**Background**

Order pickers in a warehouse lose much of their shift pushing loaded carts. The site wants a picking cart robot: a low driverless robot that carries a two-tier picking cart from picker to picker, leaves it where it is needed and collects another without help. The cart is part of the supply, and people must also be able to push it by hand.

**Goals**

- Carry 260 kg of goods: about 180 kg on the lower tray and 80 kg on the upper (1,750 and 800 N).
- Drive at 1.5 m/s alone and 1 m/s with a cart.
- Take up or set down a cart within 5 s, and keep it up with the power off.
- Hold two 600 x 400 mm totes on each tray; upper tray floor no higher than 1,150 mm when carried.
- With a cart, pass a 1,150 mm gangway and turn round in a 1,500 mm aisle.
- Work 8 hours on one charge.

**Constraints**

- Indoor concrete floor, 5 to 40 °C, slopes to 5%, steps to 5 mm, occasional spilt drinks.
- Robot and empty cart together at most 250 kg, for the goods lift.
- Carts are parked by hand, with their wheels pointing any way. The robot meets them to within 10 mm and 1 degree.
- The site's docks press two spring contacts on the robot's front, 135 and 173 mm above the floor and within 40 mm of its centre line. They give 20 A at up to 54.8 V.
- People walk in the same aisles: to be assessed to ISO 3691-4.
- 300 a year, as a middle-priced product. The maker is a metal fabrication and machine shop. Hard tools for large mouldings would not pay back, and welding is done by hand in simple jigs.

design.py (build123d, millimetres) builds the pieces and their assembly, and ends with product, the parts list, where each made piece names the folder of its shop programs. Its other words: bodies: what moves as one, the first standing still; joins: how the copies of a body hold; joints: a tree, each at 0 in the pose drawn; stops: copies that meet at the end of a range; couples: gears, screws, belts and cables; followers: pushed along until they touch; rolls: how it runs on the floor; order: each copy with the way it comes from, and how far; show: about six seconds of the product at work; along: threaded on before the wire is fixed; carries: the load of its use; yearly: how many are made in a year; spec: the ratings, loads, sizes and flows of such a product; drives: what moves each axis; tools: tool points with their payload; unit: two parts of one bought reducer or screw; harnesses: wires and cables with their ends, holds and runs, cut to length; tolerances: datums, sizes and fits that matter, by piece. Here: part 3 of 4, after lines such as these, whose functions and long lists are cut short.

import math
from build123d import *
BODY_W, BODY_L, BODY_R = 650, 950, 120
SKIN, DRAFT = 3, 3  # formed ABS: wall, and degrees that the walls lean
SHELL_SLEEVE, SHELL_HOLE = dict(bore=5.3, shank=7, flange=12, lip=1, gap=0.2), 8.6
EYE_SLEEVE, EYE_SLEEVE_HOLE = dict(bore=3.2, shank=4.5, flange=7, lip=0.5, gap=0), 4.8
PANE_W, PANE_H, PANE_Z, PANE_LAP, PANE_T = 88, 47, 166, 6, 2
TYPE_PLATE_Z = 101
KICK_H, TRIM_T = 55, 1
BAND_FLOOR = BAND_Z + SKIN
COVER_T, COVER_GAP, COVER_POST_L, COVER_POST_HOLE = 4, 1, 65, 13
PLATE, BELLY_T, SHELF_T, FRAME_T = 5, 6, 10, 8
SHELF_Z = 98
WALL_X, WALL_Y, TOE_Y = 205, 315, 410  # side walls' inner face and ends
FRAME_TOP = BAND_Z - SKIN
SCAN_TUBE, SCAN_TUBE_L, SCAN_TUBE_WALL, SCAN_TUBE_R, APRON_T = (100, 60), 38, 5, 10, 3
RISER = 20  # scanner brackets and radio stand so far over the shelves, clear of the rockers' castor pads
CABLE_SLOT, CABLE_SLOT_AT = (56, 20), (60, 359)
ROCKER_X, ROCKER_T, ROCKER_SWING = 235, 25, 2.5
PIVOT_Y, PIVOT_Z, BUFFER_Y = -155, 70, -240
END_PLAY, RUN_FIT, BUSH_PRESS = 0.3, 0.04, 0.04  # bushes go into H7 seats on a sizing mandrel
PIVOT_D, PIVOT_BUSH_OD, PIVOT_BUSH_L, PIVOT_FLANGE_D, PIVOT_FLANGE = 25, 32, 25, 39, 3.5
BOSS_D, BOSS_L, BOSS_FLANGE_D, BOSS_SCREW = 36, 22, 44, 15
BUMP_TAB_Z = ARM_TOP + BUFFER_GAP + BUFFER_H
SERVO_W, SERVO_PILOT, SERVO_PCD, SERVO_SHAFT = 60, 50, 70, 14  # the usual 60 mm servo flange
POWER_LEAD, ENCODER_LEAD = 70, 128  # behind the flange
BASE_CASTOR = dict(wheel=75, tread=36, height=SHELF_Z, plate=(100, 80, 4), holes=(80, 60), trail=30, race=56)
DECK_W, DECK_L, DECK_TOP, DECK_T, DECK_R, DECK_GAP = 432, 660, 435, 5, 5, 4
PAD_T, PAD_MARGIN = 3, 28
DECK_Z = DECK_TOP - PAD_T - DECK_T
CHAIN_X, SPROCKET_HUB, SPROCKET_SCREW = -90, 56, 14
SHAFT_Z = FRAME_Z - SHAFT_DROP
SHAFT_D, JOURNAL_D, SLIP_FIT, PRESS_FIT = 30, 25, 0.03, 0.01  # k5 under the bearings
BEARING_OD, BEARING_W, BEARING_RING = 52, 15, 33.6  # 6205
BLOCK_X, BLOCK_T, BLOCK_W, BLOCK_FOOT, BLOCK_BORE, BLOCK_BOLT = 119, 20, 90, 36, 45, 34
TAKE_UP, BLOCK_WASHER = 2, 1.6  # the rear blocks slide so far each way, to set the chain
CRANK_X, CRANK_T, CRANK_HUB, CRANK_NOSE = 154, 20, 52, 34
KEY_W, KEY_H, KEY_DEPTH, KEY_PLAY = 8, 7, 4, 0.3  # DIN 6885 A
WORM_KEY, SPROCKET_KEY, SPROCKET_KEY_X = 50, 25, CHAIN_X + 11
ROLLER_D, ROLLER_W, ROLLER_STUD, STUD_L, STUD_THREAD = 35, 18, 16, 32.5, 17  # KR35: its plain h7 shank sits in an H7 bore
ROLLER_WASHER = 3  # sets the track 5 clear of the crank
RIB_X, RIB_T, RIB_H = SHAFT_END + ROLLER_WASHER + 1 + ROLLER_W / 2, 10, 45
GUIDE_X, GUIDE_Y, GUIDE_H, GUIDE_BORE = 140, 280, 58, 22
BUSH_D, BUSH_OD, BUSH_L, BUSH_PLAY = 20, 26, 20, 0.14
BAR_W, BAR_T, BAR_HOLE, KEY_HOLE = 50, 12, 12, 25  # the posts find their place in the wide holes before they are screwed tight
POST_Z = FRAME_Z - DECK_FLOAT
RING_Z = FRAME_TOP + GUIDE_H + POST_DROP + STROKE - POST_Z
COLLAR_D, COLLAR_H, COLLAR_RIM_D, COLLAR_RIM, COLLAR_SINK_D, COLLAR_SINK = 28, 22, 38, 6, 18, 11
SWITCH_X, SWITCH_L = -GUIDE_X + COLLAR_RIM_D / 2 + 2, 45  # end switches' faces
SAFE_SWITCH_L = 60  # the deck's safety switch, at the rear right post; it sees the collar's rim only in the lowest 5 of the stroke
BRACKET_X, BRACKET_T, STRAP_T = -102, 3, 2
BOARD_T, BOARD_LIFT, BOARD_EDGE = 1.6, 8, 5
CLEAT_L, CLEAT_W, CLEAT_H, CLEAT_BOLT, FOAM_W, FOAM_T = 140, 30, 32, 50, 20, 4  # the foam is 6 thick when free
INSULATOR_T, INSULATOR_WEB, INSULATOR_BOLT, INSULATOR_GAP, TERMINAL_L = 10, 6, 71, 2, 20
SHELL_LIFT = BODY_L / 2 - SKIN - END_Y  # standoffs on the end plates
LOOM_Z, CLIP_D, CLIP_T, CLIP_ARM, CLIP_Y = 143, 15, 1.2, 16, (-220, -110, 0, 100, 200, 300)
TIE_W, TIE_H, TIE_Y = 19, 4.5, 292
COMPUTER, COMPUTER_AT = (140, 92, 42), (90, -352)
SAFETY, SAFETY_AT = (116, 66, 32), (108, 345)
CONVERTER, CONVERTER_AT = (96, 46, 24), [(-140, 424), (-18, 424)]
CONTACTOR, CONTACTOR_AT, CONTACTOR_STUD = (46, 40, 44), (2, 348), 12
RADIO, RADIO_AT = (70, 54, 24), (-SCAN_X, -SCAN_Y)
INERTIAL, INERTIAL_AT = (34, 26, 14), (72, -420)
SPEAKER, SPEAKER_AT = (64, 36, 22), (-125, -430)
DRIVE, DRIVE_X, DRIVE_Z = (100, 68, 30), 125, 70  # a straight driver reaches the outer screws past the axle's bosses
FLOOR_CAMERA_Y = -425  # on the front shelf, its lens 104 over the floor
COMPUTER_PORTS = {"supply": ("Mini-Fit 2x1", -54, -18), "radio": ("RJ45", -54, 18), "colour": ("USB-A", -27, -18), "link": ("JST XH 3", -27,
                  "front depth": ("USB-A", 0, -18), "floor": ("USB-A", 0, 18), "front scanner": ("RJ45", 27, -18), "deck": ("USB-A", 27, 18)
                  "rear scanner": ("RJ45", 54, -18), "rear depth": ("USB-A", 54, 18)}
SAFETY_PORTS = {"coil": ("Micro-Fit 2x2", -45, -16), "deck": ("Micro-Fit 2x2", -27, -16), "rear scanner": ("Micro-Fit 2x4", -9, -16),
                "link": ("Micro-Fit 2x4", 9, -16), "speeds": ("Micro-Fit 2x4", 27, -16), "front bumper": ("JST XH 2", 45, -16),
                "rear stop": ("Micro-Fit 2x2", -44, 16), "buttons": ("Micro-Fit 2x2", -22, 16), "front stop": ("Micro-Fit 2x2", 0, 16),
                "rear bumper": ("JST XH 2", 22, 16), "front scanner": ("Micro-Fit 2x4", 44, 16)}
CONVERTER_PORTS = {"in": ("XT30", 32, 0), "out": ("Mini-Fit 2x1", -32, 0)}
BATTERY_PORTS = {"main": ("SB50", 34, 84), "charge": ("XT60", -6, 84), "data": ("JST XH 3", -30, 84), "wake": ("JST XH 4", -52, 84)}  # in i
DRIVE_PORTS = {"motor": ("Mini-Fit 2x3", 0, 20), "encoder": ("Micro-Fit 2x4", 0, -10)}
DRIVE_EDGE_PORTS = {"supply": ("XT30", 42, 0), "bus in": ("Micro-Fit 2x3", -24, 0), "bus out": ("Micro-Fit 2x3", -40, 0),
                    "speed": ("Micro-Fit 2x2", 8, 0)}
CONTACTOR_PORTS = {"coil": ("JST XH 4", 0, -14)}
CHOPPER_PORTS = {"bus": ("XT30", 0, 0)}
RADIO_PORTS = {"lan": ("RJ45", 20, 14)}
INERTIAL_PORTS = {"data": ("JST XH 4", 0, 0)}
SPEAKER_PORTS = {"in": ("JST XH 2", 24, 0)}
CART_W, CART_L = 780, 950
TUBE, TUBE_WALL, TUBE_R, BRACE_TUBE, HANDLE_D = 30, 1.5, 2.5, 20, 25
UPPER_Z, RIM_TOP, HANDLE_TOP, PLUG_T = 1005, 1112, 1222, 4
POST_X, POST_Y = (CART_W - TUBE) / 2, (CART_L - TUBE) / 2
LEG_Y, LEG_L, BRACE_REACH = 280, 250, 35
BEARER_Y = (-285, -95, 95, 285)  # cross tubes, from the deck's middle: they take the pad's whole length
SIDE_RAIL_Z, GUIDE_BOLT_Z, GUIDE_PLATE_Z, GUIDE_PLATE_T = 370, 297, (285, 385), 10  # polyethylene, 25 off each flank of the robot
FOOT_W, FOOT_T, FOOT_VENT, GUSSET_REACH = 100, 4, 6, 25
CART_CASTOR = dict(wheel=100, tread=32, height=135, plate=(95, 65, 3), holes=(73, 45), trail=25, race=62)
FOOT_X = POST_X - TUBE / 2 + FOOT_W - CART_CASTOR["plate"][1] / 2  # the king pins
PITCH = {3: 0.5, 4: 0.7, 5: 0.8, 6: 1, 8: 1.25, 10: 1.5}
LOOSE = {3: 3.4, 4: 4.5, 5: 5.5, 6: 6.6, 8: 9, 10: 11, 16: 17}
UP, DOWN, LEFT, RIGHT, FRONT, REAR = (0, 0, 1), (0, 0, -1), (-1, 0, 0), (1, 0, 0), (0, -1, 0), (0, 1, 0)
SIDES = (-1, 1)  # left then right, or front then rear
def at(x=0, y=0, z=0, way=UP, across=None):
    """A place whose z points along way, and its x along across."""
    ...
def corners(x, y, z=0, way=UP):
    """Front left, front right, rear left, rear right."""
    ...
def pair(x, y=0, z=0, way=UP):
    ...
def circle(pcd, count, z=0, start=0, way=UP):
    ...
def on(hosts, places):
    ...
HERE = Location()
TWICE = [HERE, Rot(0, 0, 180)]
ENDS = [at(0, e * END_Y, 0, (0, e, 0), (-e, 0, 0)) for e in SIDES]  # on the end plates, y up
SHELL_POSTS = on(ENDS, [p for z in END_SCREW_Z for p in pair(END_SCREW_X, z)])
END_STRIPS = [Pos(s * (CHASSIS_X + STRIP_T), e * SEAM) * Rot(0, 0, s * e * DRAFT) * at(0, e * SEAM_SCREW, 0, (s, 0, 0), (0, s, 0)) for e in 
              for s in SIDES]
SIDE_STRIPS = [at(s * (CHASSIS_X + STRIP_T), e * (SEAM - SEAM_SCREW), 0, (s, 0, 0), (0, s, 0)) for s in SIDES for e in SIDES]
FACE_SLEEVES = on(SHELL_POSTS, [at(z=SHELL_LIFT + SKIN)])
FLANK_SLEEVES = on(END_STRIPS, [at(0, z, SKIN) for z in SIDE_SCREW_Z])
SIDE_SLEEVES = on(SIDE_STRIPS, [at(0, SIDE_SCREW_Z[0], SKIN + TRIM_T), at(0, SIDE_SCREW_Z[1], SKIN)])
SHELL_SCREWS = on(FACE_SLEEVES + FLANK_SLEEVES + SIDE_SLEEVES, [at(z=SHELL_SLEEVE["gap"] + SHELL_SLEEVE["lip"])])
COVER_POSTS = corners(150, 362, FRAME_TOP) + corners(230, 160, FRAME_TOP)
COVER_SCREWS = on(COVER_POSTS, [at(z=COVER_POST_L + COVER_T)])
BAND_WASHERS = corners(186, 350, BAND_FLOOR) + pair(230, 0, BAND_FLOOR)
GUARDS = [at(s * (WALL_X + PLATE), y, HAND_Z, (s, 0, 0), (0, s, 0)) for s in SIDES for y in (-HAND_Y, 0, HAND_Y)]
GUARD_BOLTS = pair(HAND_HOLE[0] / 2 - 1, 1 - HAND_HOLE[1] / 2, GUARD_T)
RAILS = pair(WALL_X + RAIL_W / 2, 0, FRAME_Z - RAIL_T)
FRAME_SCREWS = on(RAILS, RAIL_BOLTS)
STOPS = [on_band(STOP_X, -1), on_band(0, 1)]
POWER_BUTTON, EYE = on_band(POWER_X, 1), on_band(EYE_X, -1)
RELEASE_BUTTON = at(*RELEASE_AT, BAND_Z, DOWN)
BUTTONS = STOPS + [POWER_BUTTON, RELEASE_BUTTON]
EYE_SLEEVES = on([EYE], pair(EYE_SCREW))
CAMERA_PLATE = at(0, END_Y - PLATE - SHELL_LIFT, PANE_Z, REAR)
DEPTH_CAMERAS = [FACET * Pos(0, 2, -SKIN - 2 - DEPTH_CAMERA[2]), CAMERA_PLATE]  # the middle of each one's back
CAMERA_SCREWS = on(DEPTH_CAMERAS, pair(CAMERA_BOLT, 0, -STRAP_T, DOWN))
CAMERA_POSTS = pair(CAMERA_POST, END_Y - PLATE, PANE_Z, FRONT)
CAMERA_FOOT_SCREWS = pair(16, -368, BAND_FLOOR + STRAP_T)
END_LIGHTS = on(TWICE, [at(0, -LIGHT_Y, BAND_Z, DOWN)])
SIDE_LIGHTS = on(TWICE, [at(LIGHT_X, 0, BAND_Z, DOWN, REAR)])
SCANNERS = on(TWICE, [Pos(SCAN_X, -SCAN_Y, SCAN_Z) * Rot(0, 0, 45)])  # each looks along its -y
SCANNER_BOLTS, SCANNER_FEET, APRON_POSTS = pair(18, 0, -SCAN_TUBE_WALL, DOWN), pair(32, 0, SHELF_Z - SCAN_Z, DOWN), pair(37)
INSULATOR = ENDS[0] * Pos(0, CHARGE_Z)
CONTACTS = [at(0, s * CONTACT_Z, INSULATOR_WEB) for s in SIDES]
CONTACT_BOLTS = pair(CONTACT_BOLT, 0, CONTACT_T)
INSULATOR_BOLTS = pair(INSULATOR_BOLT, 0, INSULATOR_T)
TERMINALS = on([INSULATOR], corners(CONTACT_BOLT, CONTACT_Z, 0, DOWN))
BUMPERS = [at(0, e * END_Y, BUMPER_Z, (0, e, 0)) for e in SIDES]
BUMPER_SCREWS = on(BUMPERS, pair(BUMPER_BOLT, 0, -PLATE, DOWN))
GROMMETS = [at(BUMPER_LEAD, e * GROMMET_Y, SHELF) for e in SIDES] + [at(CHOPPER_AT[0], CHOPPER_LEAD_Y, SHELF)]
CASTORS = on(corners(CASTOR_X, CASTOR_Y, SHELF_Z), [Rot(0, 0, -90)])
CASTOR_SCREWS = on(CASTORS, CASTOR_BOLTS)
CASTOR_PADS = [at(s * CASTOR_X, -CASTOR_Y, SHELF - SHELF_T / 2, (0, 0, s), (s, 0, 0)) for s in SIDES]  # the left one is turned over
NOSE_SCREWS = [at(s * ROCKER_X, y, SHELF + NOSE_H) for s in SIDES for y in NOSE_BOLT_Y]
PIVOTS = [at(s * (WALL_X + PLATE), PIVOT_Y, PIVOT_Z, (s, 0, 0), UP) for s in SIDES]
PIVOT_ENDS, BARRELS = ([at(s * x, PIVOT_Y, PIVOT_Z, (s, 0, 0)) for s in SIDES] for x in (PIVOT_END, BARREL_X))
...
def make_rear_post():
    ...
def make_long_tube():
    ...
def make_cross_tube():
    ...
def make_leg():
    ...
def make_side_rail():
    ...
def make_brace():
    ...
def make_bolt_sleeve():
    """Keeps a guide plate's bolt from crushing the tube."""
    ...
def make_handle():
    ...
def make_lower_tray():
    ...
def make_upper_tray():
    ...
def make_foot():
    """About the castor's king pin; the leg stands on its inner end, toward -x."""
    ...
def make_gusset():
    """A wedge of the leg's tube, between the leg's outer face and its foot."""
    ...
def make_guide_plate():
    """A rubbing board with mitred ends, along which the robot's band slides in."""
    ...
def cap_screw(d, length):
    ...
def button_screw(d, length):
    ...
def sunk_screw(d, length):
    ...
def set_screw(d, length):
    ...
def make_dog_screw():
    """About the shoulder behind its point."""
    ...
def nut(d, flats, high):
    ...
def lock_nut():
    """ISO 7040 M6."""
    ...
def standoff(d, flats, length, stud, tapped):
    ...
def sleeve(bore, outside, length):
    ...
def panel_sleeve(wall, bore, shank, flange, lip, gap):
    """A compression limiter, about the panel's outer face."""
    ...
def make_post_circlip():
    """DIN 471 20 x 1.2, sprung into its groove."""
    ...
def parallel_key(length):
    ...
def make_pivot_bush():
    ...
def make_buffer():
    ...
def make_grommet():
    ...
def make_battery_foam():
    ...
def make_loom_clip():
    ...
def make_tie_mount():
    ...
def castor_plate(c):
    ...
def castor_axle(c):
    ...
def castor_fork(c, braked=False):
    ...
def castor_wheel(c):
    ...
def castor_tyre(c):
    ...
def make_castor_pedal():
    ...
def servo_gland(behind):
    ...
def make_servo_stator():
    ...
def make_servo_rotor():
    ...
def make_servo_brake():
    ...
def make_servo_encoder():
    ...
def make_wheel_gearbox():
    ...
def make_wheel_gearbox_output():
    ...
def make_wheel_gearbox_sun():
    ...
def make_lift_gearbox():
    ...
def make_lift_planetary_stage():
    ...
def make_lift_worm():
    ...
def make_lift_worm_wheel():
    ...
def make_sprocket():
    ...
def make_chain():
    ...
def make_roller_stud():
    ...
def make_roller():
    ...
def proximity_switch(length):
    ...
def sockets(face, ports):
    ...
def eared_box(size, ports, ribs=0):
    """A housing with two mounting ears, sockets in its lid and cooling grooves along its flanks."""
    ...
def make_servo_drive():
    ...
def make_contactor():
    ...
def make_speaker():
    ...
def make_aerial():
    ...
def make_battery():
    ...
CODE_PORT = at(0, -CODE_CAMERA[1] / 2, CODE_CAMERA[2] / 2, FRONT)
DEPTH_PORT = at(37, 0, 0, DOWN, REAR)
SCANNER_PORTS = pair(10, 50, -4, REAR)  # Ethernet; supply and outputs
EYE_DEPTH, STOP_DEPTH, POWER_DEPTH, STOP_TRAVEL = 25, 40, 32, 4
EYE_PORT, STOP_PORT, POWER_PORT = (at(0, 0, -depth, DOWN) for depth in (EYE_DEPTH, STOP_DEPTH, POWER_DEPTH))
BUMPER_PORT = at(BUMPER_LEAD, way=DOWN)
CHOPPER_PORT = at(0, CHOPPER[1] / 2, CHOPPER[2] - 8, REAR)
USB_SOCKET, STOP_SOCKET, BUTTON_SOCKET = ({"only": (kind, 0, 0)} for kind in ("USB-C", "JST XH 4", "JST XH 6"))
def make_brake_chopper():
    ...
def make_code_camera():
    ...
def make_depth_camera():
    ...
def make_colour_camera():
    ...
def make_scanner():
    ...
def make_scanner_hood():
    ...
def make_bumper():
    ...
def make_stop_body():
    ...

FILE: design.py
def make_stop_head():
    with BuildPart() as head:
        rod(34, 4 + STOP_TRAVEL, 19)
        fillet(head.edges().sort_by(Axis.Z)[-1], 6)
        rod(16, -4, 4 + STOP_TRAVEL)
    return head.part


def make_power_button():
    with BuildPart() as body:
        revolve(half_section((0, -POWER_DEPTH), (19, -POWER_DEPTH), (19, -16), (22, -16), (22, 0), (26, 0), (24, 2), (20, 2), (20, -4), (0, -4)),
                Axis.Z)
        sockets(POWER_PORT, BUTTON_SOCKET)
    return body.part


def make_power_button_cap():
    with BuildPart() as cap:
        rod(19.9, -2, 2.5)
    return cap.part


def make_tube_plug():
    tight = TUBE - 2 * TUBE_WALL + 0.06
    with BuildPart() as plug:
        extrude(rounded(TUBE, TUBE, TUBE_R), amount=PLUG_T)
        chamfer(plug.edges().group_by(Axis.Z)[-1], 1)
        extrude(rounded(TUBE - 5.5, TUBE - 5.5, 1), amount=-13)
        for z in (-4, -8, -12):  # ribs, as bent over by the tube
            extrude(rounded(tight, tight, TUBE_R, at(z=z)), amount=1.5)
        extrude(rounded(TUBE - 9, TUBE - 9, 1), amount=-13, mode=Mode.SUBTRACT)
    return plug.part


def placed(piece, places):
    return [place * piece for place in places]


if __name__ == "__main__":
    assembly = Compound(children=[
        HERE * make_belly(),  # Belly-1
        *placed(make_bulkhead(), TWICE),  # Bulkhead
        HERE * make_front_shelf(),  # Front shelf-1
        HERE * make_rear_shelf(),  # Rear shelf-1
        *placed(make_side_wall(), [at(-2 * WALL_X - PLATE), HERE]),  # Side wall
        *placed(make_top_rail(), RAILS),  # Top rail
        *placed(make_stop_tab(), [at(s * ROCKER_X, BUFFER_Y, BUMP_TAB_Z, UP, (s, 0, 0)) for s in SIDES]),  # Stop tab
        HERE * make_front_plate(),  # Front plate-1
        HERE * make_rear_plate(),  # Rear plate-1
        *placed(make_shell_strip(), END_STRIPS + SIDE_STRIPS),  # Shell strip
        *placed(make_lift_guard(), GUARDS),  # Lift guard
        *placed(button_screw(4, 6), on(GUARDS, GUARD_BOLTS)),  # Guard screw

        *placed(castor_plate(BASE_CASTOR), CASTORS),  # Castor plate
        *placed(castor_fork(BASE_CASTOR), CASTORS),  # Castor fork
        *placed(castor_wheel(BASE_CASTOR), on(CASTORS, [castor_axle(BASE_CASTOR)])),  # Castor wheel
        *placed(castor_tyre(BASE_CASTOR), on(CASTORS, [castor_axle(BASE_CASTOR)])),  # Castor tyre
        *placed(button_screw(8, 12), CASTOR_SCREWS),  # Castor screw

        *placed(make_axle_boss(), PIVOTS),  # Axle boss
        at(0, PIVOT_Y, PIVOT_Z, RIGHT) * make_rocker_axle(),  # Rocker axle-1
        *placed(set_screw(6, 6), on(PIVOTS, [at(PIVOT_D / 2 + 6, 0, -BOSS_SCREW, RIGHT)])),  # Axle set screw
        *placed(sleeve(LOOSE[8], 36, 3), PIVOT_ENDS),  # Pivot washer
        *placed(cap_screw(8, 16), on(PIVOT_ENDS, [at(z=3)])),  # Pivot screw
        *placed(make_rocker(), pair(ROCKER_X, way=RIGHT)),  # Rocker
        *placed(make_rocker_hub(), BARRELS),  # Rocker hub
        *placed(make_castor_pad(), CASTOR_PADS),  # Castor pad
        *placed(cap_screw(8, 35), NOSE_SCREWS),  # Castor pad screw
        *placed(make_pivot_bush(), PIVOT_BUSHES),  # Pivot bush
        *placed(make_wheel_gearbox(), GEARBOXES),  # Wheel gearbox
        *placed(make_wheel_gearbox_output(), GEARBOXES),  # Wheel gearbox output
        *placed(make_wheel_gearbox_sun(), SERVOS[:2]),  # Wheel gearbox sun
        *placed(cap_screw(5, 20), on(GEARBOXES, GEAR_BOLTS)),  # Gearbox screw
        *placed(make_servo_stator(), SERVOS),  # Servo stator
        *placed(make_servo_rotor(), SERVOS),  # Servo rotor
        *placed(make_servo_brake(), SERVOS),  # Servo brake
        *placed(make_servo_encoder(), SERVOS),  # Servo encoder
        *placed(cap_screw(5, 16), on(SERVOS, SERVO_BOLTS)),  # Servo screw
        *placed(make_wheel_hub(), WHEELS),  # Wheel hub
        *placed(make_tread(), WHEELS),  # Tread
        *placed(cap_screw(6, 20), on(WHEELS, WHEEL_BOLTS)),  # Wheel screw
        *placed(make_buffer(), DROOP_BUFFERS + BUMP_BUFFERS + DECK_BUFFERS),  # Buffer

        HERE * make_top_frame(),  # Top frame-1
        *placed(sunk_screw(8, 20), FRAME_SCREWS),  # Frame screw
        *placed(make_crank_shaft(), SHAFTS),  # Crank shaft
        *placed(make_bearing_block(), BLOCKS),  # Bearing block
        *placed(sleeve(8.4, 16, BLOCK_WASHER), on(BLOCKS, BLOCK_BOLTS)),  # Block washer
        *placed(cap_screw(8, 25), on(BLOCKS, on(BLOCK_BOLTS, [at(z=BLOCK_WASHER)]))),  # Block screw
        *placed(sleeve(BEARING_RING + 0.1, BEARING_OD, BEARING_W), BLOCKS),  # Bearing outer ring
        *placed(sleeve(JOURNAL_D, BEARING_RING, BEARING_W), BLOCKS),  # Bearing inner ring
        *placed(sleeve(JOURNAL_D + 0.2, SHAFT_D, CRANK_X - BLOCK_X - BEARING_W), on(BLOCKS, [at(z=BEARING_W)])),  # Crank spacer
        *placed(make_crank(), CRANKS),  # Crank
        *placed(parallel_key(CRANK_T), on(CRANKS, [key_seat(CRANK_T / 2, JOURNAL_D)])),  # Crank key
        *placed(set_screw(6, 10), on(CRANKS, [key_seat(CRANK_T / 2, JOURNAL_D) * at(z=KEY_H + 10)])),  # Crank set screw
        *placed(make_dog_screw(), on(CRANKS, [DOG_SEAT])),  # Crank dog screw
        *placed(sleeve(LOOSE[ROLLER_STUD], 30, ROLLER_WASHER), on(ROLLERS, [at(way=DOWN)])),  # Roller washer
        *placed(make_roller_stud(), ROLLERS),  # Roller stud
        *placed(make_roller(), ROLLERS),  # Roller
        *placed(nut(ROLLER_STUD, 24, 8), on(ROLLERS, [at(0, 0, -ROLLER_WASHER - CRANK_T, DOWN, REAR)])),  # Roller nut
        *placed(make_sprocket(), on(SHAFTS, [at(z=CHAIN_X)])),  # Sprocket
        *placed(parallel_key(SPROCKET_KEY), on(SHAFTS, [key_seat(SPROCKET_KEY_X, SHAFT_D)])),  # Sprocket key
        *placed(set_screw(6, 10), on(SHAFTS, [key_seat(CHAIN_X + SPROCKET_SCREW, SHAFT_D) * at(z=KEY_H + 10)])),  # Sprocket set screw
        at(CHAIN_X, 0, SHAFT_Z, RIGHT) * make_chain(),  # Chain-1
        SHOE * make_chain_shoe(),  # Chain shoe-1
        *placed(cap_screw(4, 16), on([SHOE], SHOE_BOLTS)),  # Shoe screw
        WORM * make_lift_gearbox(),  # Lift gearbox-1
        SERVOS[2] * make_lift_planetary_stage(),  # Lift planetary stage-1
        SERVOS[2] * make_lift_worm(),  # Lift worm-1
        SHAFTS[0] * make_lift_worm_wheel(),  # Lift worm wheel-1
        SHAFTS[0] * key_seat(0, SHAFT_D) * parallel_key(WORM_KEY),  # Worm wheel key-1
        *placed(cap_screw(8, 20), WORM_SCREWS),  # Lift gearbox screw
        *placed(make_guide_housing(), GUIDES),  # Guide housing
        *placed(sleeve(BUSH_D + BUSH_PLAY, BUSH_OD + BUSH_PRESS, BUSH_L), on(GUIDES, [at(z=GUIDE_H - BUSH_L)])),  # Guide bush
        *placed(cap_screw(5, 16), on(GUIDES, GUIDE_BOLTS)),  # Guide screw
        *placed(make_guide_post(), corners(GUIDE_X, GUIDE_Y, POST_Z)),  # Guide post
        *placed(make_post_circlip(), corners(GUIDE_X, GUIDE_Y, POST_Z + RING_Z)),  # Post circlip
        *placed(make_collar(), corners(GUIDE_X, GUIDE_Y, POST_Z - COLLAR_H)),  # Collar
        *placed(cap_screw(10, 25), corners(GUIDE_X, GUIDE_Y, POST_Z - COLLAR_H + COLLAR_SINK, DOWN)),  # Collar screw
        *placed(button_screw(10, 25), corners(GUIDE_X, GUIDE_Y, DECK_Z)),  # Deck screw
        *placed(make_switch_bracket(), SWITCH_BRACKETS),  # Switch bracket
        *placed(cap_screw(3, 12), on(SWITCH_BRACKETS, SWITCH_BOLTS)),  # Switch bracket screw
        *placed(proximity_switch(SWITCH_L), SWITCHES),  # End switch
        SAFE_SWITCH * proximity_switch(SAFE_SWITCH_L),  # Deck safety switch-1
        *placed(nut(12, 17, 4), on(SWITCHES + [SAFE_SWITCH], SWITCH_NUTS)),  # End switch nut
        at(z=DECK_Z) * make_deck_plate(),  # Deck plate-1
        *placed(make_deck_rib(), pair(RIB_X, 0, DECK_Z)),  # Deck rib
        *placed(make_deck_bar(), [at(0, e * GUIDE_Y, DECK_Z - BAR_T) for e in SIDES]),  # Deck bar
        *placed(make_deck_skirt(), on(TWICE, [at(z=DECK_Z)])),  # Deck skirt
        at(z=DECK_Z + DECK_T) * make_deck_window(),  # Deck window-1
        at(z=DECK_TOP - PAD_T) * make_grip_pad(),  # Grip pad-1
        *placed(make_track(), TRACKS),  # Track
        *placed(cap_screw(5, 16), on(TRACKS, TRACK_BOLTS)),  # Track screw

        BATTERY_PLACE * make_battery(),  # Battery-1
        *placed(make_battery_cleat(), CLEATS),  # Battery cleat
        *placed(make_battery_foam(), on(CLEATS, [at(0, 0, CLEAT_H - FOAM_W / 2, LEFT)])),  # Battery foam
        *placed(button_screw(6, 8), on(CLEATS, CLEAT_BOLTS)),  # Cleat screw
        BOARDS[0] * make_fuse_board(),  # Fuse board-1
        BOARDS[1] * make_control_board(),  # Control board-1
        *placed(standoff(3, 5.5, BOARD_LIFT, 6, 6), BOARD_POSTS),  # Board standoff
        *placed(button_screw(3, 6), on(BOARD_POSTS, [at(z=BOARD_LIFT + BOARD_T)])),  # Board screw
        *placed(make_servo_drive(), DRIVES),  # Servo drive
        *placed(cap_screw(4, 8), DRIVE_SCREWS),  # Drive screw
        COMPUTER_PLACE * eared_box(COMPUTER, COMPUTER_PORTS, 14),  # Computer-1
        SAFETY_PLACE * eared_box(SAFETY, SAFETY_PORTS),  # Safety controller-1
        CONVERTERS[0] * eared_box(CONVERTER, CONVERTER_PORTS, 9),  # Converter 24 V-1
        CONVERTERS[1] * eared_box(CONVERTER, CONVERTER_PORTS, 9),  # Converter 12 V-1
        CONTACTOR_PLACE * make_contactor(),  # Contactor-1
        *placed(button_screw(5, 8), on([CONTACTOR_PLACE], pair(CONTACTOR_STUD, 0, CONTACTOR[2] + 4))),  # Contactor screw
        CHOPPER_PLACE * make_brake_chopper(),  # Brake chopper-1
        *placed(standoff(4, 7, RISER, 8, 8), RADIO_POSTS),  # Radio standoff
        RADIO_PLACE * eared_box(RADIO, RADIO_PORTS),  # Radio-1
        *placed(make_aerial(), on([RADIO_PLACE], AERIALS)),  # Aerial
        INERTIAL_PLACE * eared_box(INERTIAL, INERTIAL_PORTS),  # Inertial unit-1
        SPEAKER_PLACE * make_speaker(),  # Speaker-1
        *placed(make_code_camera(), CODE_CAMERAS),  # Code camera
        at(0, FLOOR_CAMERA_Y, SHELF_Z, DOWN) * make_floor_window(),  # Floor window-1
        *placed(cap_screw(4, 8), BOX_SCREWS),  # Box screw
        *placed(make_loom_clip(), CLIPS),  # Loom clip
        *placed(button_screw(4, 8), CLIP_SCREWS),  # Clip screw
        *placed(make_tie_mount(), TIES.values()),  # Tie mount
        *placed(make_grommet(), GROMMETS),  # Grommet
        *placed(make_scanner(), SCANNERS),  # Scanner
        *placed(make_scanner_hood(), SCANNERS),  # Scanner hood
        *placed(make_scanner_bracket(), SCANNERS),  # Scanner bracket
        *placed(cap_screw(3, 10), on(SCANNERS, SCANNER_BOLTS)),  # Scanner screw
        *placed(sleeve(5.3, 15, RISER), on(on(SCANNERS, SCANNER_FEET), [at(0, 0, -SHELF_T, DOWN)])),  # Scanner spacer
        *placed(cap_screw(5, 35), on(SCANNERS, SCANNER_FEET)),  # Scanner foot screw
        *placed(make_scanner_apron(), on(SCANNERS, [at(z=SHELL_LIFT)])),  # Scanner apron
        *placed(button_screw(5, 10), on(SCANNERS, on(APRON_POSTS, [at(z=SHELL_LIFT + APRON_T)]))),  # Apron screw
        INSULATOR * make_contact_block(),  # Contact block-1
        *placed(sunk_screw(4, 16), on([INSULATOR], INSULATOR_BOLTS)),  # Contact block screw
        *placed(make_contact_bar(), on([INSULATOR], CONTACTS)),  # Contact bar
        *placed(sunk_screw(5, 20), on([INSULATOR], on(CONTACTS, CONTACT_BOLTS))),  # Contact screw
        *placed(make_terminal_post(), TERMINALS),  # Terminal post
        *placed(button_screw(5, 8), on(TERMINALS[::2], [at(z=TERMINAL_L + 1)])),  # Terminal screw
        *placed(make_bumper(), BUMPERS),  # Bumper
        *placed(cap_screw(4, 10), BUMPER_SCREWS),  # Bumper screw
        *placed(make_depth_camera(), DEPTH_CAMERAS),  # Depth camera
        *placed(button_screw(3, 6), CAMERA_SCREWS),  # Depth camera screw
        HERE * make_camera_bracket(),  # Camera bracket-1
        *placed(button_screw(5, 16), CAMERA_FOOT_SCREWS),  # Camera bracket screw
        CAMERA_PLATE * make_camera_plate(),  # Camera plate-1
        *placed(button_screw(5, 8), on(CAMERA_POSTS, [at(z=SHELL_LIFT + STRAP_T)])),  # Camera plate screw
        EYE * make_colour_camera(),  # Colour camera-1
        *placed(panel_sleeve(SKIN, **EYE_SLEEVE), EYE_SLEEVES),  # Colour camera sleeve
        *placed(button_screw(3, 8), on(EYE_SLEEVES, [at(z=EYE_SLEEVE["lip"])])),  # Colour camera screw
        *placed(make_stop_body(), STOPS),  # Stop button body
        *placed(make_stop_head(), STOPS),  # Stop button head
        POWER_BUTTON * make_power_button(),  # Power button-1
        POWER_BUTTON * make_power_button_cap(),  # Power button cap-1
        RELEASE_BUTTON * make_power_button(),  # Release button-1
        RELEASE_BUTTON * make_power_button_cap(),  # Release button cap-1
        *placed(nut(22, 27, 4), on(BUTTONS, [at(0, 0, -SKIN, DOWN)])),  # Button nut

        *placed(standoff(5, 10, SHELL_LIFT, 8, 9), SHELL_POSTS + CAMERA_POSTS + on(SCANNERS, APRON_POSTS)),  # Shell standoff
        TWICE[0] * make_front_shell(),  # Front shell-1
        TWICE[1] * make_rear_shell(),  # Rear shell-1
        ENDS[1] * at(0, PANE_Z, SHELL_LIFT - PANE_T) * make_rear_window(),  # Rear window-1
        ENDS[1] * at(0, TYPE_PLATE_Z, SHELL_LIFT + SKIN) * make_type_plate(),  # Type plate-1
        *placed(make_side_cover(), TWICE[::-1]),  # Side cover
        *placed(make_kick_strip(), on(TWICE[::-1], [at(BODY_W / 2, way=RIGHT)])),  # Kick strip
        *placed(panel_sleeve(SKIN, **SHELL_SLEEVE), FACE_SLEEVES + FLANK_SLEEVES + SIDE_SLEEVES[1::2]),  # Shell sleeve
        *placed(panel_sleeve(SKIN + TRIM_T, **SHELL_SLEEVE), SIDE_SLEEVES[::2]),  # Kick strip sleeve
        *placed(button_screw(5, 12), SHELL_SCREWS),  # Shell screw
        HERE * make_waist_liner(),  # Waist liner-1
        HERE * make_band(),  # Band-1
        *placed(sleeve(5.3, 15, 1), BAND_WASHERS),  # Band washer
        *placed(button_screw(5, 12), on(BAND_WASHERS, [at(z=1)])),  # Band screw
        *placed(make_end_light_board(), END_LIGHTS),  # End light board
        *placed(make_side_light_board(), SIDE_LIGHTS),  # Side light board
        *placed(make_end_diffuser(), END_LIGHTS),  # End diffuser
        *placed(make_side_diffuser(), SIDE_LIGHTS),  # Side diffuser
        *placed(standoff(6, 10, COVER_POST_L, 7, 12), COVER_POSTS),  # Cover post
        HERE * make_top_cover(),  # Top cover-1
        HERE * make_cover_seal(),  # Cover seal-1
        at(z=FRAME_TOP + COVER_POST_L) * make_deck_wiper(),  # Deck wiper-1
        *placed(make_slot_coaming(), corners(*CABLE_SLOT_AT, BAND_FLOOR)),  # Slot coaming
        *placed(button_screw(6, 12), COVER_SCREWS),  # Cover screw

        *placed(make_front_post(), on([CART], pair(POST_X, -POST_Y, DECK_TOP))),  # Front post
        *placed(make_rear_post(), on([CART], pair(POST_X, POST_Y, DECK_TOP))),  # Rear post
        *placed(make_long_tube(), [CART * p for z in (DECK_TOP, UPPER_Z) for p in pair(POST_X, TUBE - CART_L / 2, z + TUBE / 2, REAR)]),  # Long tube
        *placed(make_cross_tube(), [CART * at(TUBE - CART_W / 2, e * POST_Y, DECK_TOP + TUBE / 2, RIGHT) for e in SIDES]),  # Cross tube
        *placed(make_cross_tube(), [at(TUBE - CART_W / 2, y, DECK_TOP + TUBE / 2, RIGHT) for y in BEARER_Y]),  # Cross tube
        *placed(make_cross_tube(), [CART * at(TUBE - CART_W / 2, y, UPPER_Z + TUBE / 2, RIGHT) for y in (-POST_Y, POST_Y, 0)]),  # Cross tube
        CART * at(TUBE - CART_W / 2, POST_Y, HANDLE_TOP - PLUG_T - HANDLE_D / 2 - 1, RIGHT) * make_handle(),  # Handle-1
        CART * at(z=DECK_TOP + TUBE) * make_lower_tray(),  # Lower tray-1
        CART * at(z=UPPER_Z + TUBE) * make_upper_tray(),  # Upper tray-1
        *placed(make_tube_plug(), on([CART], pair(POST_X, -POST_Y, RIM_TOP - PLUG_T) + pair(POST_X, POST_Y, HANDLE_TOP - PLUG_T))),  # Tube plug
        *placed(make_leg(), LEGS),  # Leg
        *placed(make_brace(), BRACES),  # Brace
        *placed(make_side_rail(), [CART * at(s * POST_X, TUBE / 2 - LEG_Y, SIDE_RAIL_Z, REAR, (s, 0, 0)) for s in SIDES]),  # Side rail
        *placed(make_foot(), on(LEGS, [Pos(FOOT_X - POST_X, 0, -FOOT_T)])),  # Foot
        *placed(make_gusset(), GUSSETS),  # Gusset
        *placed(make_bolt_sleeve(), on(GUIDE_PLATES, on(GUIDE_PLATE_BOLTS, [at(0, 0, -GUIDE_PLATE_T, DOWN)]))),  # Bolt sleeve
        *placed(make_guide_plate(), GUIDE_PLATES),  # Guide plate
        *placed(sunk_screw(6, 50), on(GUIDE_PLATES, GUIDE_PLATE_BOLTS)),  # Guide plate screw
        *placed(lock_nut(), on(GUIDE_PLATES, on(GUIDE_PLATE_BOLTS, [at(0, 0, -GUIDE_PLATE_T - TUBE, DOWN)]))),  # Guide plate nut
        *placed(castor_plate(CART_CASTOR), on(FEET, [Rot(0, 0, 90)])),  # Cart castor plate
        *placed(castor_fork(CART_CASTOR, braked=True), CART_FORKS),  # Cart castor fork
        *placed(make_castor_pedal(), CART_FORKS),  # Cart castor pedal
        *placed(castor_wheel(CART_CASTOR), on(CART_FORKS, [castor_axle(CART_CASTOR)])),  # Cart castor wheel
        *placed(castor_tyre(CART_CASTOR), on(CART_FORKS, [castor_axle(CART_CASTOR)])),  # Cart castor tyre
        *placed(button_screw(8, 16), on(FEET, FOOT_BOLTS)),  # Foot screw
        *placed(nut(8, 13, 6.8), on(FEET, on(FOOT_BOLTS, [at(0, 0, -FOOT_T - CART_CASTOR["plate"][2], DOWN)]))),  # Foot nut
    ])


# ================================================================ wiring
# Supply rails
#   48 V  battery, 24 A with both wheels at their rated torque; a 35 A fuse in the pack. Its main plug is the isolator.
#         Drives: 20 A through a 30 A fuse and the contactor, then 15 A fuses on AWG16 silicone. Each drive limits its supply to 15 A,
#         which gives 45 Nm a wheel up to 1 m/s, the loaded top speed. A resistor across the contactor precharges the drives.
#         The pack has 15 cells in series and is full at 54.8 V, below the chopper's threshold and the fuses' and clamp's rating.
#         Braking charges the battery; over 58 V the brake chopper takes it, 10 A.
#         Converters: a 5 A fuse each, ahead of the drives' fuse, so that they stay up when it blows.
#         The charging contacts go to the battery's own charge switch and fuse, 20 A, and are dead away from the dock.
#   24 V  converter, 3 A fuse on the control board: lights, end switches, the drives' logic and brakes, safety controller, scanners, contactor coil.
#   12 V  converter, 5.5 A of its 10: computer 45 W, which feeds five cameras (11 W) over USB and the radio (5 W) over Ethernet.
#   5 V   control board: inertial unit and speaker.
# Each motor with its brake (power lead) and encoder (encoder lead) goes to its own drive; the drive bus brings CAN and two torque-off lines.
# Safety controller
#   It reads both stop buttons, bumpers and scanners, the deck's safety switch, and both wheels' encoders, which their drives pass on.
#   By speed, direction and deck it picks each scanner's field on two antivalent pairs: fast, fast with cart, slow, or docking.
#   The deck's safety switch has a lead of its own and two pulse-tested outputs, which are on only with the deck right down, clear of any cart.
#   The bare robot's field and 1.5 m/s need both on. A raised or half-raised deck, a broken wire, a loose plug or a dead switch
#   gives the cart's field and 1 m/s; outputs that differ, or are shorted to each other or to 24 V, are a fault.
#   The docking field leaves out the cart's legs and the charger; the computer asks for it, and gets it only under 0.1 m/s.
#   Each stop is of category 1: on RAMP the control board has the motors brake at 1.5 m/s2, either way. At standstill, or at once if the speed
#   doesn't fall, the torque-off lines drop and the holding brakes close. Only a stop button, a bumper or a fault also opens the contactor;
#   it closes again after a reset, if its mirror contact has shown it open.
#   The release button under the band opens the wheels' brakes for a minute with the torque off, so that the robot can be pushed.
# The power button resets the safety controller; held down, it wakes or shuts the battery.
# The two end switches, which only position the lift, go to the control board, as do inertial unit, speaker and lights.
# The light boards hang in a chain, so the last one's second plug stays empty. No mains comes aboard; the motors' cases are bonded through their drives.
def point(place, z=0):
    return [round(v, 3) for v in (place * Pos(0, 0, z)).position]


def heading(place):
    return [round(v, 6) for v in Plane(place).z_dir]


def plug(copy, place, kind, **more):
    return {"on": copy, "by": kind, "at": point(place), "out": heading(place), "row": heading(place * at(way=RIGHT)), **more}


def plugs(copy, face, ports, **more):
    return {name: plug(copy, face * at(x, y), kind, keyed="label", **more) for name, (kind, x, y) in ports.items()}

def header(copy, ref, **more):
    return {"board": copy, "ref": ref, "keyed": "label", **more}


def ring(copy, place, out):
    return {"on": copy, "by": "ring M5", "at": point(place), "out": out, "row": heading(place)}


def tie_mount(name):
    return f"Tie mount-{list(TIES).index(name) + 1}"


def tie(name, bundle, **more):
    return {"tie": tie_mount(name), "at": point(TIES[name], TIE_H + bundle / 2), "along": heading(TIES[name] * at(way=RIGHT)), **more}


def trunk(first):
    """The clips of one side wall from the front to the rear, and the run through them."""
    holds = {f"clip {k + 1}": {"by": f"Loom clip-{first + k}", "at": point(CLIPS[first + k - 1], CLIP_T + CLIP_D / 2), "along": REAR}
             for k in range(len(CLIP_Y))}
    return holds, ["clip 1"] + [step for k, (a, b) in enumerate(zip(CLIP_Y, CLIP_Y[1:]), 2) for step in (b - a + 1, f"clip {k}")]


def wires(nets, size, amps, start="a", end="b"):
    """Pin to pin, from pin 1 on."""
    return [[net, f"{start}.{pin}", f"{end}.{pin}", f"{size} {colour}", amps] for pin, (net, colour) in enumerate(nets.items(), 1)]


def cable(kind, d, start="a", end="b", nets=None, amps=0.05, first=(1, 1)):
    """Its cores take the pins in turn, from the first at each end."""
    cores = {"cores": [[net, str(first[0] + k), str(first[1] + k), colour, amps] for k, (net, colour) in enumerate(nets.items())]} if nets else {"amps": amps}
    return {"kind": kind, "d": d, "from": start, "to": end, **cores}


def lead(name, start, end, way, content, after="Cleat screw-3", cover=None, **holds):
    """A harness without branches, of wires or of one cable."""
    return {"name": name, "after": after, "ends": {"a": start, "b": end}, "holds": holds,
            "runs": [{"via": ["a", *way, "b"], **({"cover": cover} if cover else {})}],
            **({"cables": [content]} if "kind" in content else {"wires": content})}


def feed(net):
    return {"GND": "black", net: "red"}


def rail(net):
    return {net: "orange", "GND": "black"}


FUSES, CONTROL, IN_BAND = "Fuse board-1", "Control board-1", "Camera bracket screw-1"
TO_BATTERY = plugs("Battery-1", BATTERY_PLACE * BATTERY_END, BATTERY_PORTS, after="Cleat screw-1")
TO_COMPUTER = plugs("Computer-1", COMPUTER_PLACE * at(z=COMPUTER[2]), COMPUTER_PORTS)
TO_SAFETY = plugs("Safety controller-1", SAFETY_PLACE * at(z=SAFETY[2]), SAFETY_PORTS)
TO_24V, TO_12V = (plugs(f"Converter {volts} V-1", place * at(z=CONVERTER[2]), CONVERTER_PORTS) for volts, place in zip((24, 12), CONVERTERS))
TO_LEFT, TO_RIGHT, TO_LIFT = (plugs(f"Servo drive-{n}", place * at(z=DRIVE[2]), DRIVE_PORTS)
                              | plugs(f"Servo drive-{n}", place * DRIVE_EDGE, DRIVE_EDGE_PORTS) for n, place in enumerate(DRIVES, 1))
TO_MOTORS = [plug(f"Servo stator-{n}", place * servo_gland(POWER_LEAD), "lead") for n, place in enumerate(SERVOS, 1)]
TO_ENCODERS = [plug(f"Servo encoder-{n}", place * servo_gland(ENCODER_LEAD), "lead") for n, place in enumerate(SERVOS, 1)]
TO_SCANNERS = [[plug(f"Scanner-{n}", place * port, "lead") for port in SCANNER_PORTS] for n, place in enumerate(SCANNERS, 1)]
TO_BUMPERS = [plug(f"Bumper-{n}", place * BUMPER_PORT, "JST XH 2") for n, place in enumerate(BUMPERS, 1)]
TO_STOPS = [plug(f"Stop button body-{n}", place * STOP_PORT, "JST XH 4", after=IN_BAND, keyed="red housing") for n, place in enumerate(STOPS, 1)]
USB, ETHERNET = ("USB cable", 4), ("Cat6 cable", 5)
BUS = {"+24V": "orange", "CAN_H": "yellow", "STO_A": "white", "GND": "black", "CAN_L": "green", "STO_B": "grey"}
LIGHTS = {"GREEN": "green", "+24V": "orange", "BLUE": "blue"}
LIGHT_BOARDS = [f"{kind} light board-{n}" for n in (1, 2) for kind in ("End", "Side")]
GUARD = {"+24V": "brown", "GND": "blue", "OSSD_A": "white", "OSSD_B": "black",
         "FIELD_A1": "green", "FIELD_A2": "yellow", "FIELD_B1": "grey", "FIELD_B2": "pink"}
LINK = {"+24V": "brown", "GND": "blue", "STO_A": "white", "STO_B": "black", "CAN_H": "yellow", "CAN_L": "green", "RAMP": "grey"}
SPEED = {"A+": "blue", "A-": "violet", "B+": "green", "B-": "grey"}
STOP_LOOPS = {"STOP_A1": "brown", "STOP_A2": "white", "STOP_B1": "blue", "STOP_B2": "black"}
EDGE_LOOP = {"EDGE_1": "brown", "EDGE_2": "white"}
MOTOR_CABLE = {"kind": "6x1.3 flex cable", "d": 8, "from": "a", "to": "b", "cores": [
    ["U", "1", "1", "red", 9], ["V", "2", "2", "white", 9], ["W", "3", "3", "black", 9], ["PE", "4", "4", "green-yellow", 0],
    ["BRAKE+", "5", "5", "brown 0.34 mm2", 0.3], ["BRAKE-", "6", "6", "blue 0.34 mm2", 0.3]]}
ENCODER_CABLE = cable("8x0.14 screened twisted-pair flex cable", 5.5,
                      nets={"+5V": "red", "GND": "black", "A+": "blue", "A-": "violet", "B+": "green", "B-": "grey", "Z+": "yellow", "Z-": "white"})
(LEFT_CLIPS, LEFT_TRUNK), (RIGHT_CLIPS, RIGHT_TRUNK) = trunk(1), trunk(1 + len(CLIP_Y))

POWER_LOOM = {
    "name": "Power loom", "after": "Cleat screw-3",
    "ends": {"left fuse": header(FUSES, "J3"), "right fuse": header(FUSES, "J4"), "lift fuse": header(FUSES, "J5"),
             "left": TO_LEFT["supply"], "right": TO_RIGHT["supply"], "lift": TO_LIFT["supply"], "charge": TO_BATTERY["charge"],
             "main": TO_BATTERY["main"], "inlet": header(FUSES, "J1"), "battery": TO_BATTERY["data"], "battery in": header(CONTROL, "J10"),
             "minus": ring("Terminal post-1", TERMINALS[0] * at(z=TERMINAL_L), LEFT),
             "plus": ring("Terminal post-3", TERMINALS[2] * at(z=TERMINAL_L), LEFT),
             "24 V": TO_24V["out"], "12 V": TO_12V["out"], "control": header(CONTROL, "J1"), "computer": TO_COMPUTER["supply"]},
    "holds": {**LEFT_CLIPS, "wall": tie("left wall", 9), "toe": tie("left toe", 9), "shelf": tie("left shelf", 8), "middle": tie("mid shelf", 7),
              "pack": tie("pack", 12), "fork": {"at": [-212, 352, 155], "along": RIGHT}},
    "runs": [{"via": LEFT_TRUNK, "cover": "braid"},
             ["clip 6", 75, [-182, 328, 150], "left fuse"],
             ["clip 6", 105, [-175, 336, 156], "right fuse"],
             ["clip 6", 130, [-165, 343, 161], "lift fuse"],
             ["clip 6", 75, [-186, 335, 148], "fork"],
             ["fork", 195, [-150, 350, 172], [-80, 322, 178], "inlet"],
             {"via": ["pack", 110, [-255, 335, 132], "fork"], "cover": "braid"},
             ["pack", 185, [-296, 215, 115], [-296, 170, 115], "main"],
             ["pack", 130, [-276, 215, 115], "charge"],
             ["pack", 105, [-258, 232, 115], "battery"],
             ["clip 6", 145, [-188, 390, 155], "24 V"],
             ["clip 6", 240, [-170, 375, 165], [-80, 410, 165], "12 V"],
             ["clip 1", 70, "left"],
             ["clip 1", 145, [-185, -275, 135], "shelf"],
             ["shelf", 90, [-62, -278, 132], "lift"],
             ["shelf", 110, [-62, -300, 150], "battery in"],
             ["shelf", 105, "middle"],
             ["middle", 125, [30, -280, 122], [70, -268, 134], "right"],
             ["middle", 135, [10, -305, 130], [14, -350, 168], "computer"],
             ["clip 1", 75, "wall"],
             ["wall", 80, [-182, -325, 155], "control"],
             ["wall", 78, "toe"],
             ["toe", 180, [-180, -415, 140], [-130, -440, 142], "minus"],
             ["toe", 180, [-180, -410, 152], [-130, -436, 170], "plus"]],
    "wires": [*[wire for end in ("left", "right", "lift")
                for wire in wires(feed(end.upper()), "AWG16 silicone", 2 if end == "lift" else 10, f"{end} fuse", end)],
              ["GND", "charge.1", "minus.1", "AWG12 silicone black", 20], ["CHARGE", "charge.2", "plus.1", "AWG12 silicone red", 20],
              *wires(feed("BATTERY"), "AWG12 silicone", 24, "main", "inlet"),
              *wires(rail("IN"), "AWG18", 2.2, "24 V", "control"), *wires(rail("+12V"), "AWG18", 5.5, "12 V", "computer")],
    "cables": [cable("3x0.14 twisted cable", 3.8, "battery", "battery in", {"CAN_H": "yellow", "CAN_L": "green", "GND": "black"})]}

SIGNAL_LOOM = {
    "name": "Signal loom", "after": "Cleat screw-3",
    "ends": {"rear scan": TO_SCANNERS[1][0], "rear guard": TO_SCANNERS[1][1], "front guard": TO_SCANNERS[0][1], "bumper": TO_BUMPERS[0],
             "stop": TO_STOPS[0],
             "camera": plug("Depth camera-2", DEPTH_CAMERAS[1] * DEPTH_PORT, "USB-C"),
             "left speed": TO_LEFT["speed"], "right speed": TO_RIGHT["speed"],
             "scan in": TO_COMPUTER["rear scanner"], "camera in": TO_COMPUTER["rear depth"], "control": header(CONTROL, "J2"),
             **{name: TO_SAFETY[name] for name in ("rear scanner", "front scanner", "front bumper", "front stop", "link", "speeds")}},
    "holds": {**RIGHT_CLIPS, "wall": tie("right wall", 8), "shelf": tie("right shelf", 8), "middle": tie("by computer", 8),
              "corner": tie("roof 3", 9, after="@lift"), "roof": tie("roof 4", 9, after="@lift"), "eaves": tie("roof 5", 5, after="@lift"),
              "slot": tie("front stop", 4, after=IN_BAND), "toe": tie("right toe", 3.5), "rear": tie("rear shelf", 4)},
    "runs": [{"via": RIGHT_TRUNK, "cover": "ties"},
             ["rear scan", 150, [-170, 348, 215], "corner"],
             ["rear guard", 160, [-180, 333, 212], "corner"],
             ["corner", 125, "roof"],
             ["roof", 165, [74, 331, 225], "rear scanner"],
             ["roof", 117, "eaves"],
             ["eaves", 205, [178, 348, 230], [190, 358, 175], "clip 6"],
             ["clip 6", 175, [188, 372, 128], "rear"],
             ["rear", 115, [58, 385, 140], "camera"],
             ["clip 6", 110, [178, 350, 170], "front scanner"],
             ["clip 6", 95, [175, 335, 165], "front bumper"],
             ["clip 6", 185, [170, 345, 185], [125, 335, 195], "link"],
             ["clip 6", 190, [170, 365, 185], [125, 365, 188], "front stop"],
             ["clip 6", 170, [185, 345, 165], [155, 338, 198], "speeds"],
             ["clip 1", 125, [175, -258, 150], [140, -260, 145], "right speed"],
             ["clip 1", 75, "wall"],
             ["wall", 100, "front guard"],
             ["wall", 78, "toe"],
             ["toe", 220, [180, -408, 140], [140, -422, 138], [120, -425, 100], [120, -428, 60], "bumper"],
             ["wall", 200, [185, -338, 185], [165, -350, 240], "slot"],
             ["slot", 160, [66, -359, 282], [96, -382, 316], "stop"],
             ["clip 1", 225, [186, -290, 165], [168, -340, 215], "scan in"],
             ["clip 1", 185, [180, -285, 160], [168, -318, 205], "camera in"],
             ["clip 1", 145, [178, -280, 128], "shelf"],
             ["shelf", 73, "middle"],
             ["middle", 135, [0, -305, 140], [-15, -322, 165], "control"],
             ["middle", 215, [-20, -284, 138], [-110, -274, 160], "left speed"]],
    "cables": [cable(*ETHERNET, "rear scan", "scan in"), cable(*USB, "camera", "camera in", amps=0.6),
               cable("8x0.14 cable", 4.9, "rear guard", "rear scanner", GUARD, 0.2),
               cable("8x0.14 cable", 4.9, "front guard", "front scanner", GUARD, 0.2),
               cable("2x0.14 cable", 3.2, "bumper", "front bumper", EDGE_LOOP), cable("4x0.14 cable", 3.8, "stop", "front stop", STOP_LOOPS),
               cable("8x0.14 twisted-pair cable", 4.9, "control", "link", LINK, 0.7),
               *[cable("4x0.14 screened twisted-pair cable", 4.4, f"{hand} speed", "speeds",
                       {f"{hand.upper()}_{net}": colour for net, colour in SPEED.items()}, first=(1, pin))
                 for hand, pin in (("left", 1), ("right", 5))]]}

BUTTON_LOOM = {
    "name": "Button loom", "after": IN_BAND,
    "ends": {"power": plug("Power button-1", POWER_BUTTON * POWER_PORT, "JST XH 6", keyed="label"), "battery": TO_BATTERY["wake"] | {"after": IN_BAND},
             "release": plug("Release button-1", RELEASE_BUTTON * POWER_PORT, "JST XH 6", keyed="label"), "safety": TO_SAFETY["buttons"]},
    "holds": {"band": tie("buttons", 7), "roof": tie("button", 4), "shelf": tie("wake", 4)},
    "runs": [["power", 80, [140, 408, 305], "band"],
             ["release", 155, [212, 405, 330], [160, 390, 300], "band"],
             ["band", 220, [78, 376, 308], [72, 359, 282], [84, 360, 220], "safety"],
             ["band", 265, [20, 392, 296], [-44, 378, 312], [-62, 359, 282], "roof"],
             ["roof", 240, [-170, 358, 235], [-205, 332, 168], [-230, 322, 135], "shelf"],
             ["shelf", 75, [-246, 255, 115], "battery"]],
    "cables": [cable("4x0.14 cable", 3.8, "power", "battery", {"WAKE_1": "brown", "WAKE_2": "white", "LAMP+": "red", "LAMP-": "black"}),
               cable("2x0.14 cable", 3.2, "power", "safety", {"RESET_1": "brown", "RESET_2": "white"}, first=(5, 1)),
               cable("2x0.14 cable", 3.2, "release", "safety", {"RELEASE_1": "brown", "RELEASE_2": "white"}, first=(5, 3))]}

HARNESSES = [
    POWER_LOOM, SIGNAL_LOOM, BUTTON_LOOM,
    lead("Chopper lead", header(FUSES, "J8"), plugs("Brake chopper-1", CHOPPER_PLACE * CHOPPER_PORT, CHOPPER_PORTS)["bus"],
         [210, [-85, 298, 158], [-25, 295, 145], [-10, 298, 103]], wires(feed("CHOPPER"), "AWG16 silicone", 2)),
    {"name": "Contactor loop", "after": "Cleat screw-3",
     "ends": {"board": header(FUSES, "J2"), **{end: ring("Contactor-1", CONTACTOR_PLACE * stud, LEFT)
                                               for end, stud in zip(("out", "in"), pair(CONTACTOR_STUD, 0, CONTACTOR[2] + 3))}},
     "runs": [["board", 100, [-60, 340, 168], "out"], ["board", 95, [-58, 357, 166], "in"]],
     "wires": [["DRIVES", "board.1", "out.1", "AWG12 silicone red", 20], ["+48V", "board.2", "in.1", "AWG12 silicone red", 20]]},
    lead("Contactor coil", TO_SAFETY["coil"], plugs("Contactor-1", CONTACTOR_PLACE * at(z=CONTACTOR[2]), CONTACTOR_PORTS)["coil"],
         [90, [42, 338, 178]], wires(rail("COIL") | {"MIRROR_1": "white", "MIRROR_2": "grey"}, "AWG22", 0.1)),
    lead("24 V feed", header(FUSES, "J6"), TO_24V["in"], [105, [-134, 405, 172]], wires(feed("TO_24V"), "AWG18", 2)),
    lead("12 V feed", header(FUSES, "J7"), TO_12V["in"], [125, [-22, 402, 175]], wires(feed("TO_12V"), "AWG18", 1.5)),
    lead("Drive bus 1", header(CONTROL, "J3"), TO_LEFT["bus in"], [115, [-125, -292, 155]], wires(BUS, "AWG22", 0.9), cover="twisted"),
    lead("Drive bus 2", TO_LEFT["bus out"], TO_LIFT["bus in"], [170, [-70, -268, 145], [5, -272, 145]], wires(BUS, "AWG22", 0.6), cover="twisted"),
    lead("Drive bus 3", TO_LIFT["bus out"], TO_RIGHT["bus in"], [160, [100, -266, 148]], wires(BUS, "AWG22", 0.3), cover="twisted"),
    lead("Left motor lead", TO_MOTORS[0], TO_LEFT["motor"], [213, [-DRIVE_X, PIVOT_Y, 102]], MOTOR_CABLE),
    lead("Right motor lead", TO_MOTORS[1], TO_RIGHT["motor"], [213, [DRIVE_X, PIVOT_Y, 102]], MOTOR_CABLE),
    lead("Lift motor lead", TO_MOTORS[2], TO_LIFT["motor"], [165, [-5, -45, 75], "belly", 125], MOTOR_CABLE, "@lift", belly=tie("lift motor", 8)),
    lead("Left encoder lead", TO_ENCODERS[0], TO_LEFT["encoder"], [224, [-105, PIVOT_Y, 45]], ENCODER_CABLE),
    lead("Right encoder lead", TO_ENCODERS[1], TO_RIGHT["encoder"], [224, [105, PIVOT_Y, 45]], ENCODER_CABLE),
    lead("Lift encoder lead", TO_ENCODERS[2], TO_LIFT["encoder"], [205, [-10, 15, 72], [-26, -45, 62], "belly", 140], ENCODER_CABLE, "@lift",
         belly=tie("lift encoder", 5.5)),
    lead("Deck up switch", plug("End switch-1", SWITCHES[0] * at(z=SWITCH_L), "lead"), header(CONTROL, "J5"),
         [160, [-45, -295, 225], [-68, -320, 170]],
         cable("3x0.25 cable", 4, nets={"+24V": "brown", "UP": "black", "GND": "blue"}), "@lift"),
    lead("Deck down switch", plug("End switch-2", SWITCHES[1] * at(z=SWITCH_L), "lead"), header(CONTROL, "J6"), [100, [-50, -300, 178]],
         cable("3x0.25 cable", 4, nets={"+24V": "brown", "DOWN": "black", "GND": "blue"}), "@lift"),
    lead("Deck safety lead", plug("Deck safety switch-1", SAFE_SWITCH * at(z=SAFE_SWITCH_L), "lead"), TO_SAFETY["deck"],
         [165, [32, 302, 196], [62, 326, 198]],
         cable("4x0.25 cable", 4.5, nets={"+24V": "brown", "DOWN_A": "white", "GND": "blue", "DOWN_B": "black"}), "@lift"),
    lead("Inertial lead", plugs("Inertial unit-1", INERTIAL_PLACE * at(z=INERTIAL[2]), INERTIAL_PORTS)["data"], header(CONTROL, "J7"),
         [165, [45, -416, 155], [-20, -402, 158]],
         wires({"+5V": "red", "IMU_TX": "white", "IMU_RX": "green", "GND": "black"}, "AWG24", 0.05), cover="twisted"),
    lead("Speaker lead", plugs("Speaker-1", SPEAKER_PLACE * at(z=SPEAKER[2]), SPEAKER_PORTS)["in"], header(CONTROL, "J8"), [75, [-113, -413, 153]],
         wires({"+5V": "red", "SPEAKER": "white"}, "AWG24", 0.15)),
    lead("Computer link", TO_COMPUTER["link"], header(CONTROL, "J9"), [160, [15, -352, 185]],
         wires({"PC_TX": "white", "PC_RX": "green", "GND": "black"}, "AWG24", 0.01), cover="twisted"),
    lead("Radio cable", plugs("Radio-1", RADIO_PLACE * at(z=RADIO[2]), RADIO_PORTS)["lan"], TO_COMPUTER["radio"],
         [195, [-210, -385, 198], [-170, -342, 240], "roof", 205, [5, -334, 240]], cable(*ETHERNET, amps=0.1), "@lift", roof=tie("radio", 5)),
    lead("Front scan cable", TO_SCANNERS[0][0], TO_COMPUTER["front scanner"], [155, [150, -358, 222]], cable(*ETHERNET)),
    lead("Rear bumper lead", TO_BUMPERS[1], TO_SAFETY["rear bumper"], [210, [120, 428, 60], [120, 425, 105], [126, 395, 165]],
         cable("2x0.14 cable", 3.2, nets=EDGE_LOOP)),
    lead("Floor camera cable", plug("Code camera-1", CODE_CAMERAS[0] * CODE_PORT, "USB-C"), TO_COMPUTER["floor"],
         [210, [4, -352, 150], [30, -345, 205], [70, -338, 215]], cable(*USB, amps=0.4)),
    lead("Deck camera cable", plug("Code camera-2", CODE_CAMERAS[1] * CODE_PORT, "USB-C"), TO_COMPUTER["deck"],
         [170, [70, -40, 256], "roof", 110, "edge", 155, [105, -315, 240]], cable(*USB, amps=0.4), "@lift", roof=tie("roof 1", 4),
         edge=tie("roof 2", 4)),
    lead("Front depth cable", plug("Depth camera-1", DEPTH_CAMERAS[0] * DEPTH_PORT, "USB-C", after=IN_BAND), TO_COMPUTER["front depth"],
         [220, [42, -390, 330], [48, -359, 285], [70, -364, 230]], cable(*USB, amps=0.6), "@lift"),
    lead("Colour camera cable", plug("Colour camera-1", EYE * EYE_PORT, "USB-C", after=IN_BAND), TO_COMPUTER["colour"],
         [180, [-90, -380, 318], [-52, -359, 282], "roof", 135, [48, -366, 240]], cable(*USB, amps=0.2), "@lift", roof=tie("colour camera", 4)),
    lead("Rear stop lead", TO_STOPS[1], TO_SAFETY["rear stop"], [160, [-22, 382, 316], [-54, 360, 282], "roof", 170, [52, 362, 235]],
         cable("4x0.14 cable", 3.8, nets=STOP_LOOPS), "@lift", roof=tie("rear stop", 4)),
    lead("Light lead", header(CONTROL, "J4"), header("End light board-1", "J1", after=IN_BAND),
         [165, [-146, -374, 195], "roof", 185, [-76, -359, 282], [-120, -392, 312]], wires(LIGHTS, "AWG24", 0.6), "@lift", "sleeve", roof=tie("lights", 3.5)),
    *[lead(f"Light link {n}", header(start, "J2"), header(end, "J1"), [95, "corner", 95], wires(LIGHTS, "AWG24", 0.5), "@band", "sleeve",
           corner=tie(f"corner {n}", 3.5))
      for n, (start, end) in enumerate(zip(LIGHT_BOARDS, LIGHT_BOARDS[1:]), 1)],
]


# ================================================================ product
def copies(name, first, last=None):
    """Copies 1 to first, or first to last."""
    return [f"{name}-{k}" for k in (range(first, last + 1) if last else range(1, first + 1))]


def share(name, n, each):
    """The n-th set of so many copies."""
    return copies(name, (n - 1) * each + 1, n * each)


def numbered(n, *names):
    return [f"{name}-{n}" for name in names]


def tie_mounts(host):
    return [tie_mount(name) for name in TIE_HOSTS[host]]


def thread(d, place, start, end, male=False, pitch=None):
    return {"male": male, "d": d, "pitch": pitch or PITCH[d], "from": point(place, start), "to": point(place, end)}


def made(material, finish, *names):
    return {name: {"folder": name.lower().replace(" ", "_"), "material": material, "finish": finish} for name in names}


def bought(name, material, finish, grams, threads=()):
    return {"bought": name, "material": material, "finish": finish, "grams": grams, **({"threads": list(threads)} if threads else {})}


def standard(name, *pieces, finish="zinc steel"):
    return {piece: {"bought": name, "finish": finish} for piece in pieces}


def joined(how, host, guests):
    return [[guest, host, how] for guest in guests]


def hinge(name, base, place, **more):
    return {"name": name, "type": "hinge", "on": base, "moves": name, "at": point(place), "axis": heading(place), **more}


def slide(name, base, place, low, high, **more):
    return {**hinge(name, base, place, **more), "type": "slide", "range": [low, high]}


def put(what, way=None, travel=40):
    return {"put": [what] if isinstance(what, str) else what, **({"from": way, "travel": travel} if way else {})}


def group(name, steps, way, travel):
    return [{"group": name, "steps": steps}, put("@" + name, way, travel)]


S235, DC01, ALUMINIUM = "mild steel S235", "steel DC01", "aluminium 6061-T6"
SERVO = "brushless servo motor 60 mm, 48 V 400 W, 1.27 Nm, 3000 rpm, with 24 V spring brake and 2500-line safety encoder"
WHEEL_GEAR = "planetary wheel gearbox 16:1, flange output with lip seal, 50 Nm, 3.5 kN radial"
LIFT_GEAR = "worm gearbox size 50 with planetary input stage, 400:1, hollow shaft 30, 125 Nm"
BASE_WHEEL = "heavy swivel castor 75 x 36 polyurethane, plate 100 x 80, trail 30, 200 kg"
CART_WHEEL = "swivel castor with brake, 100 x 32 polyurethane, plate 95 x 65, trail 25, swivel radius 76 with its pedal, 150 kg"
FOLLOWER, LIDAR = "cam follower KR35, stud M16x1.5", "safety laser scanner 270 degrees, four switched fields, 60 x 60 x 86, 24 V 4 W"
STOP, POWER = "emergency stop button 22 mm, 34 mm head, twist release, 2 NC", "panel push button 22 mm, momentary, 2 NO, lit"
WIRELESS = "dual-band wireless client with two stub aerials, powered over Ethernet, 5 W"
HANDS, QUARTERS = ("left", "right"), ("front left", "front right", "rear left", "rear right")
SERVO_TAPS = circle(SERVO_PCD, 4, 0, 45)
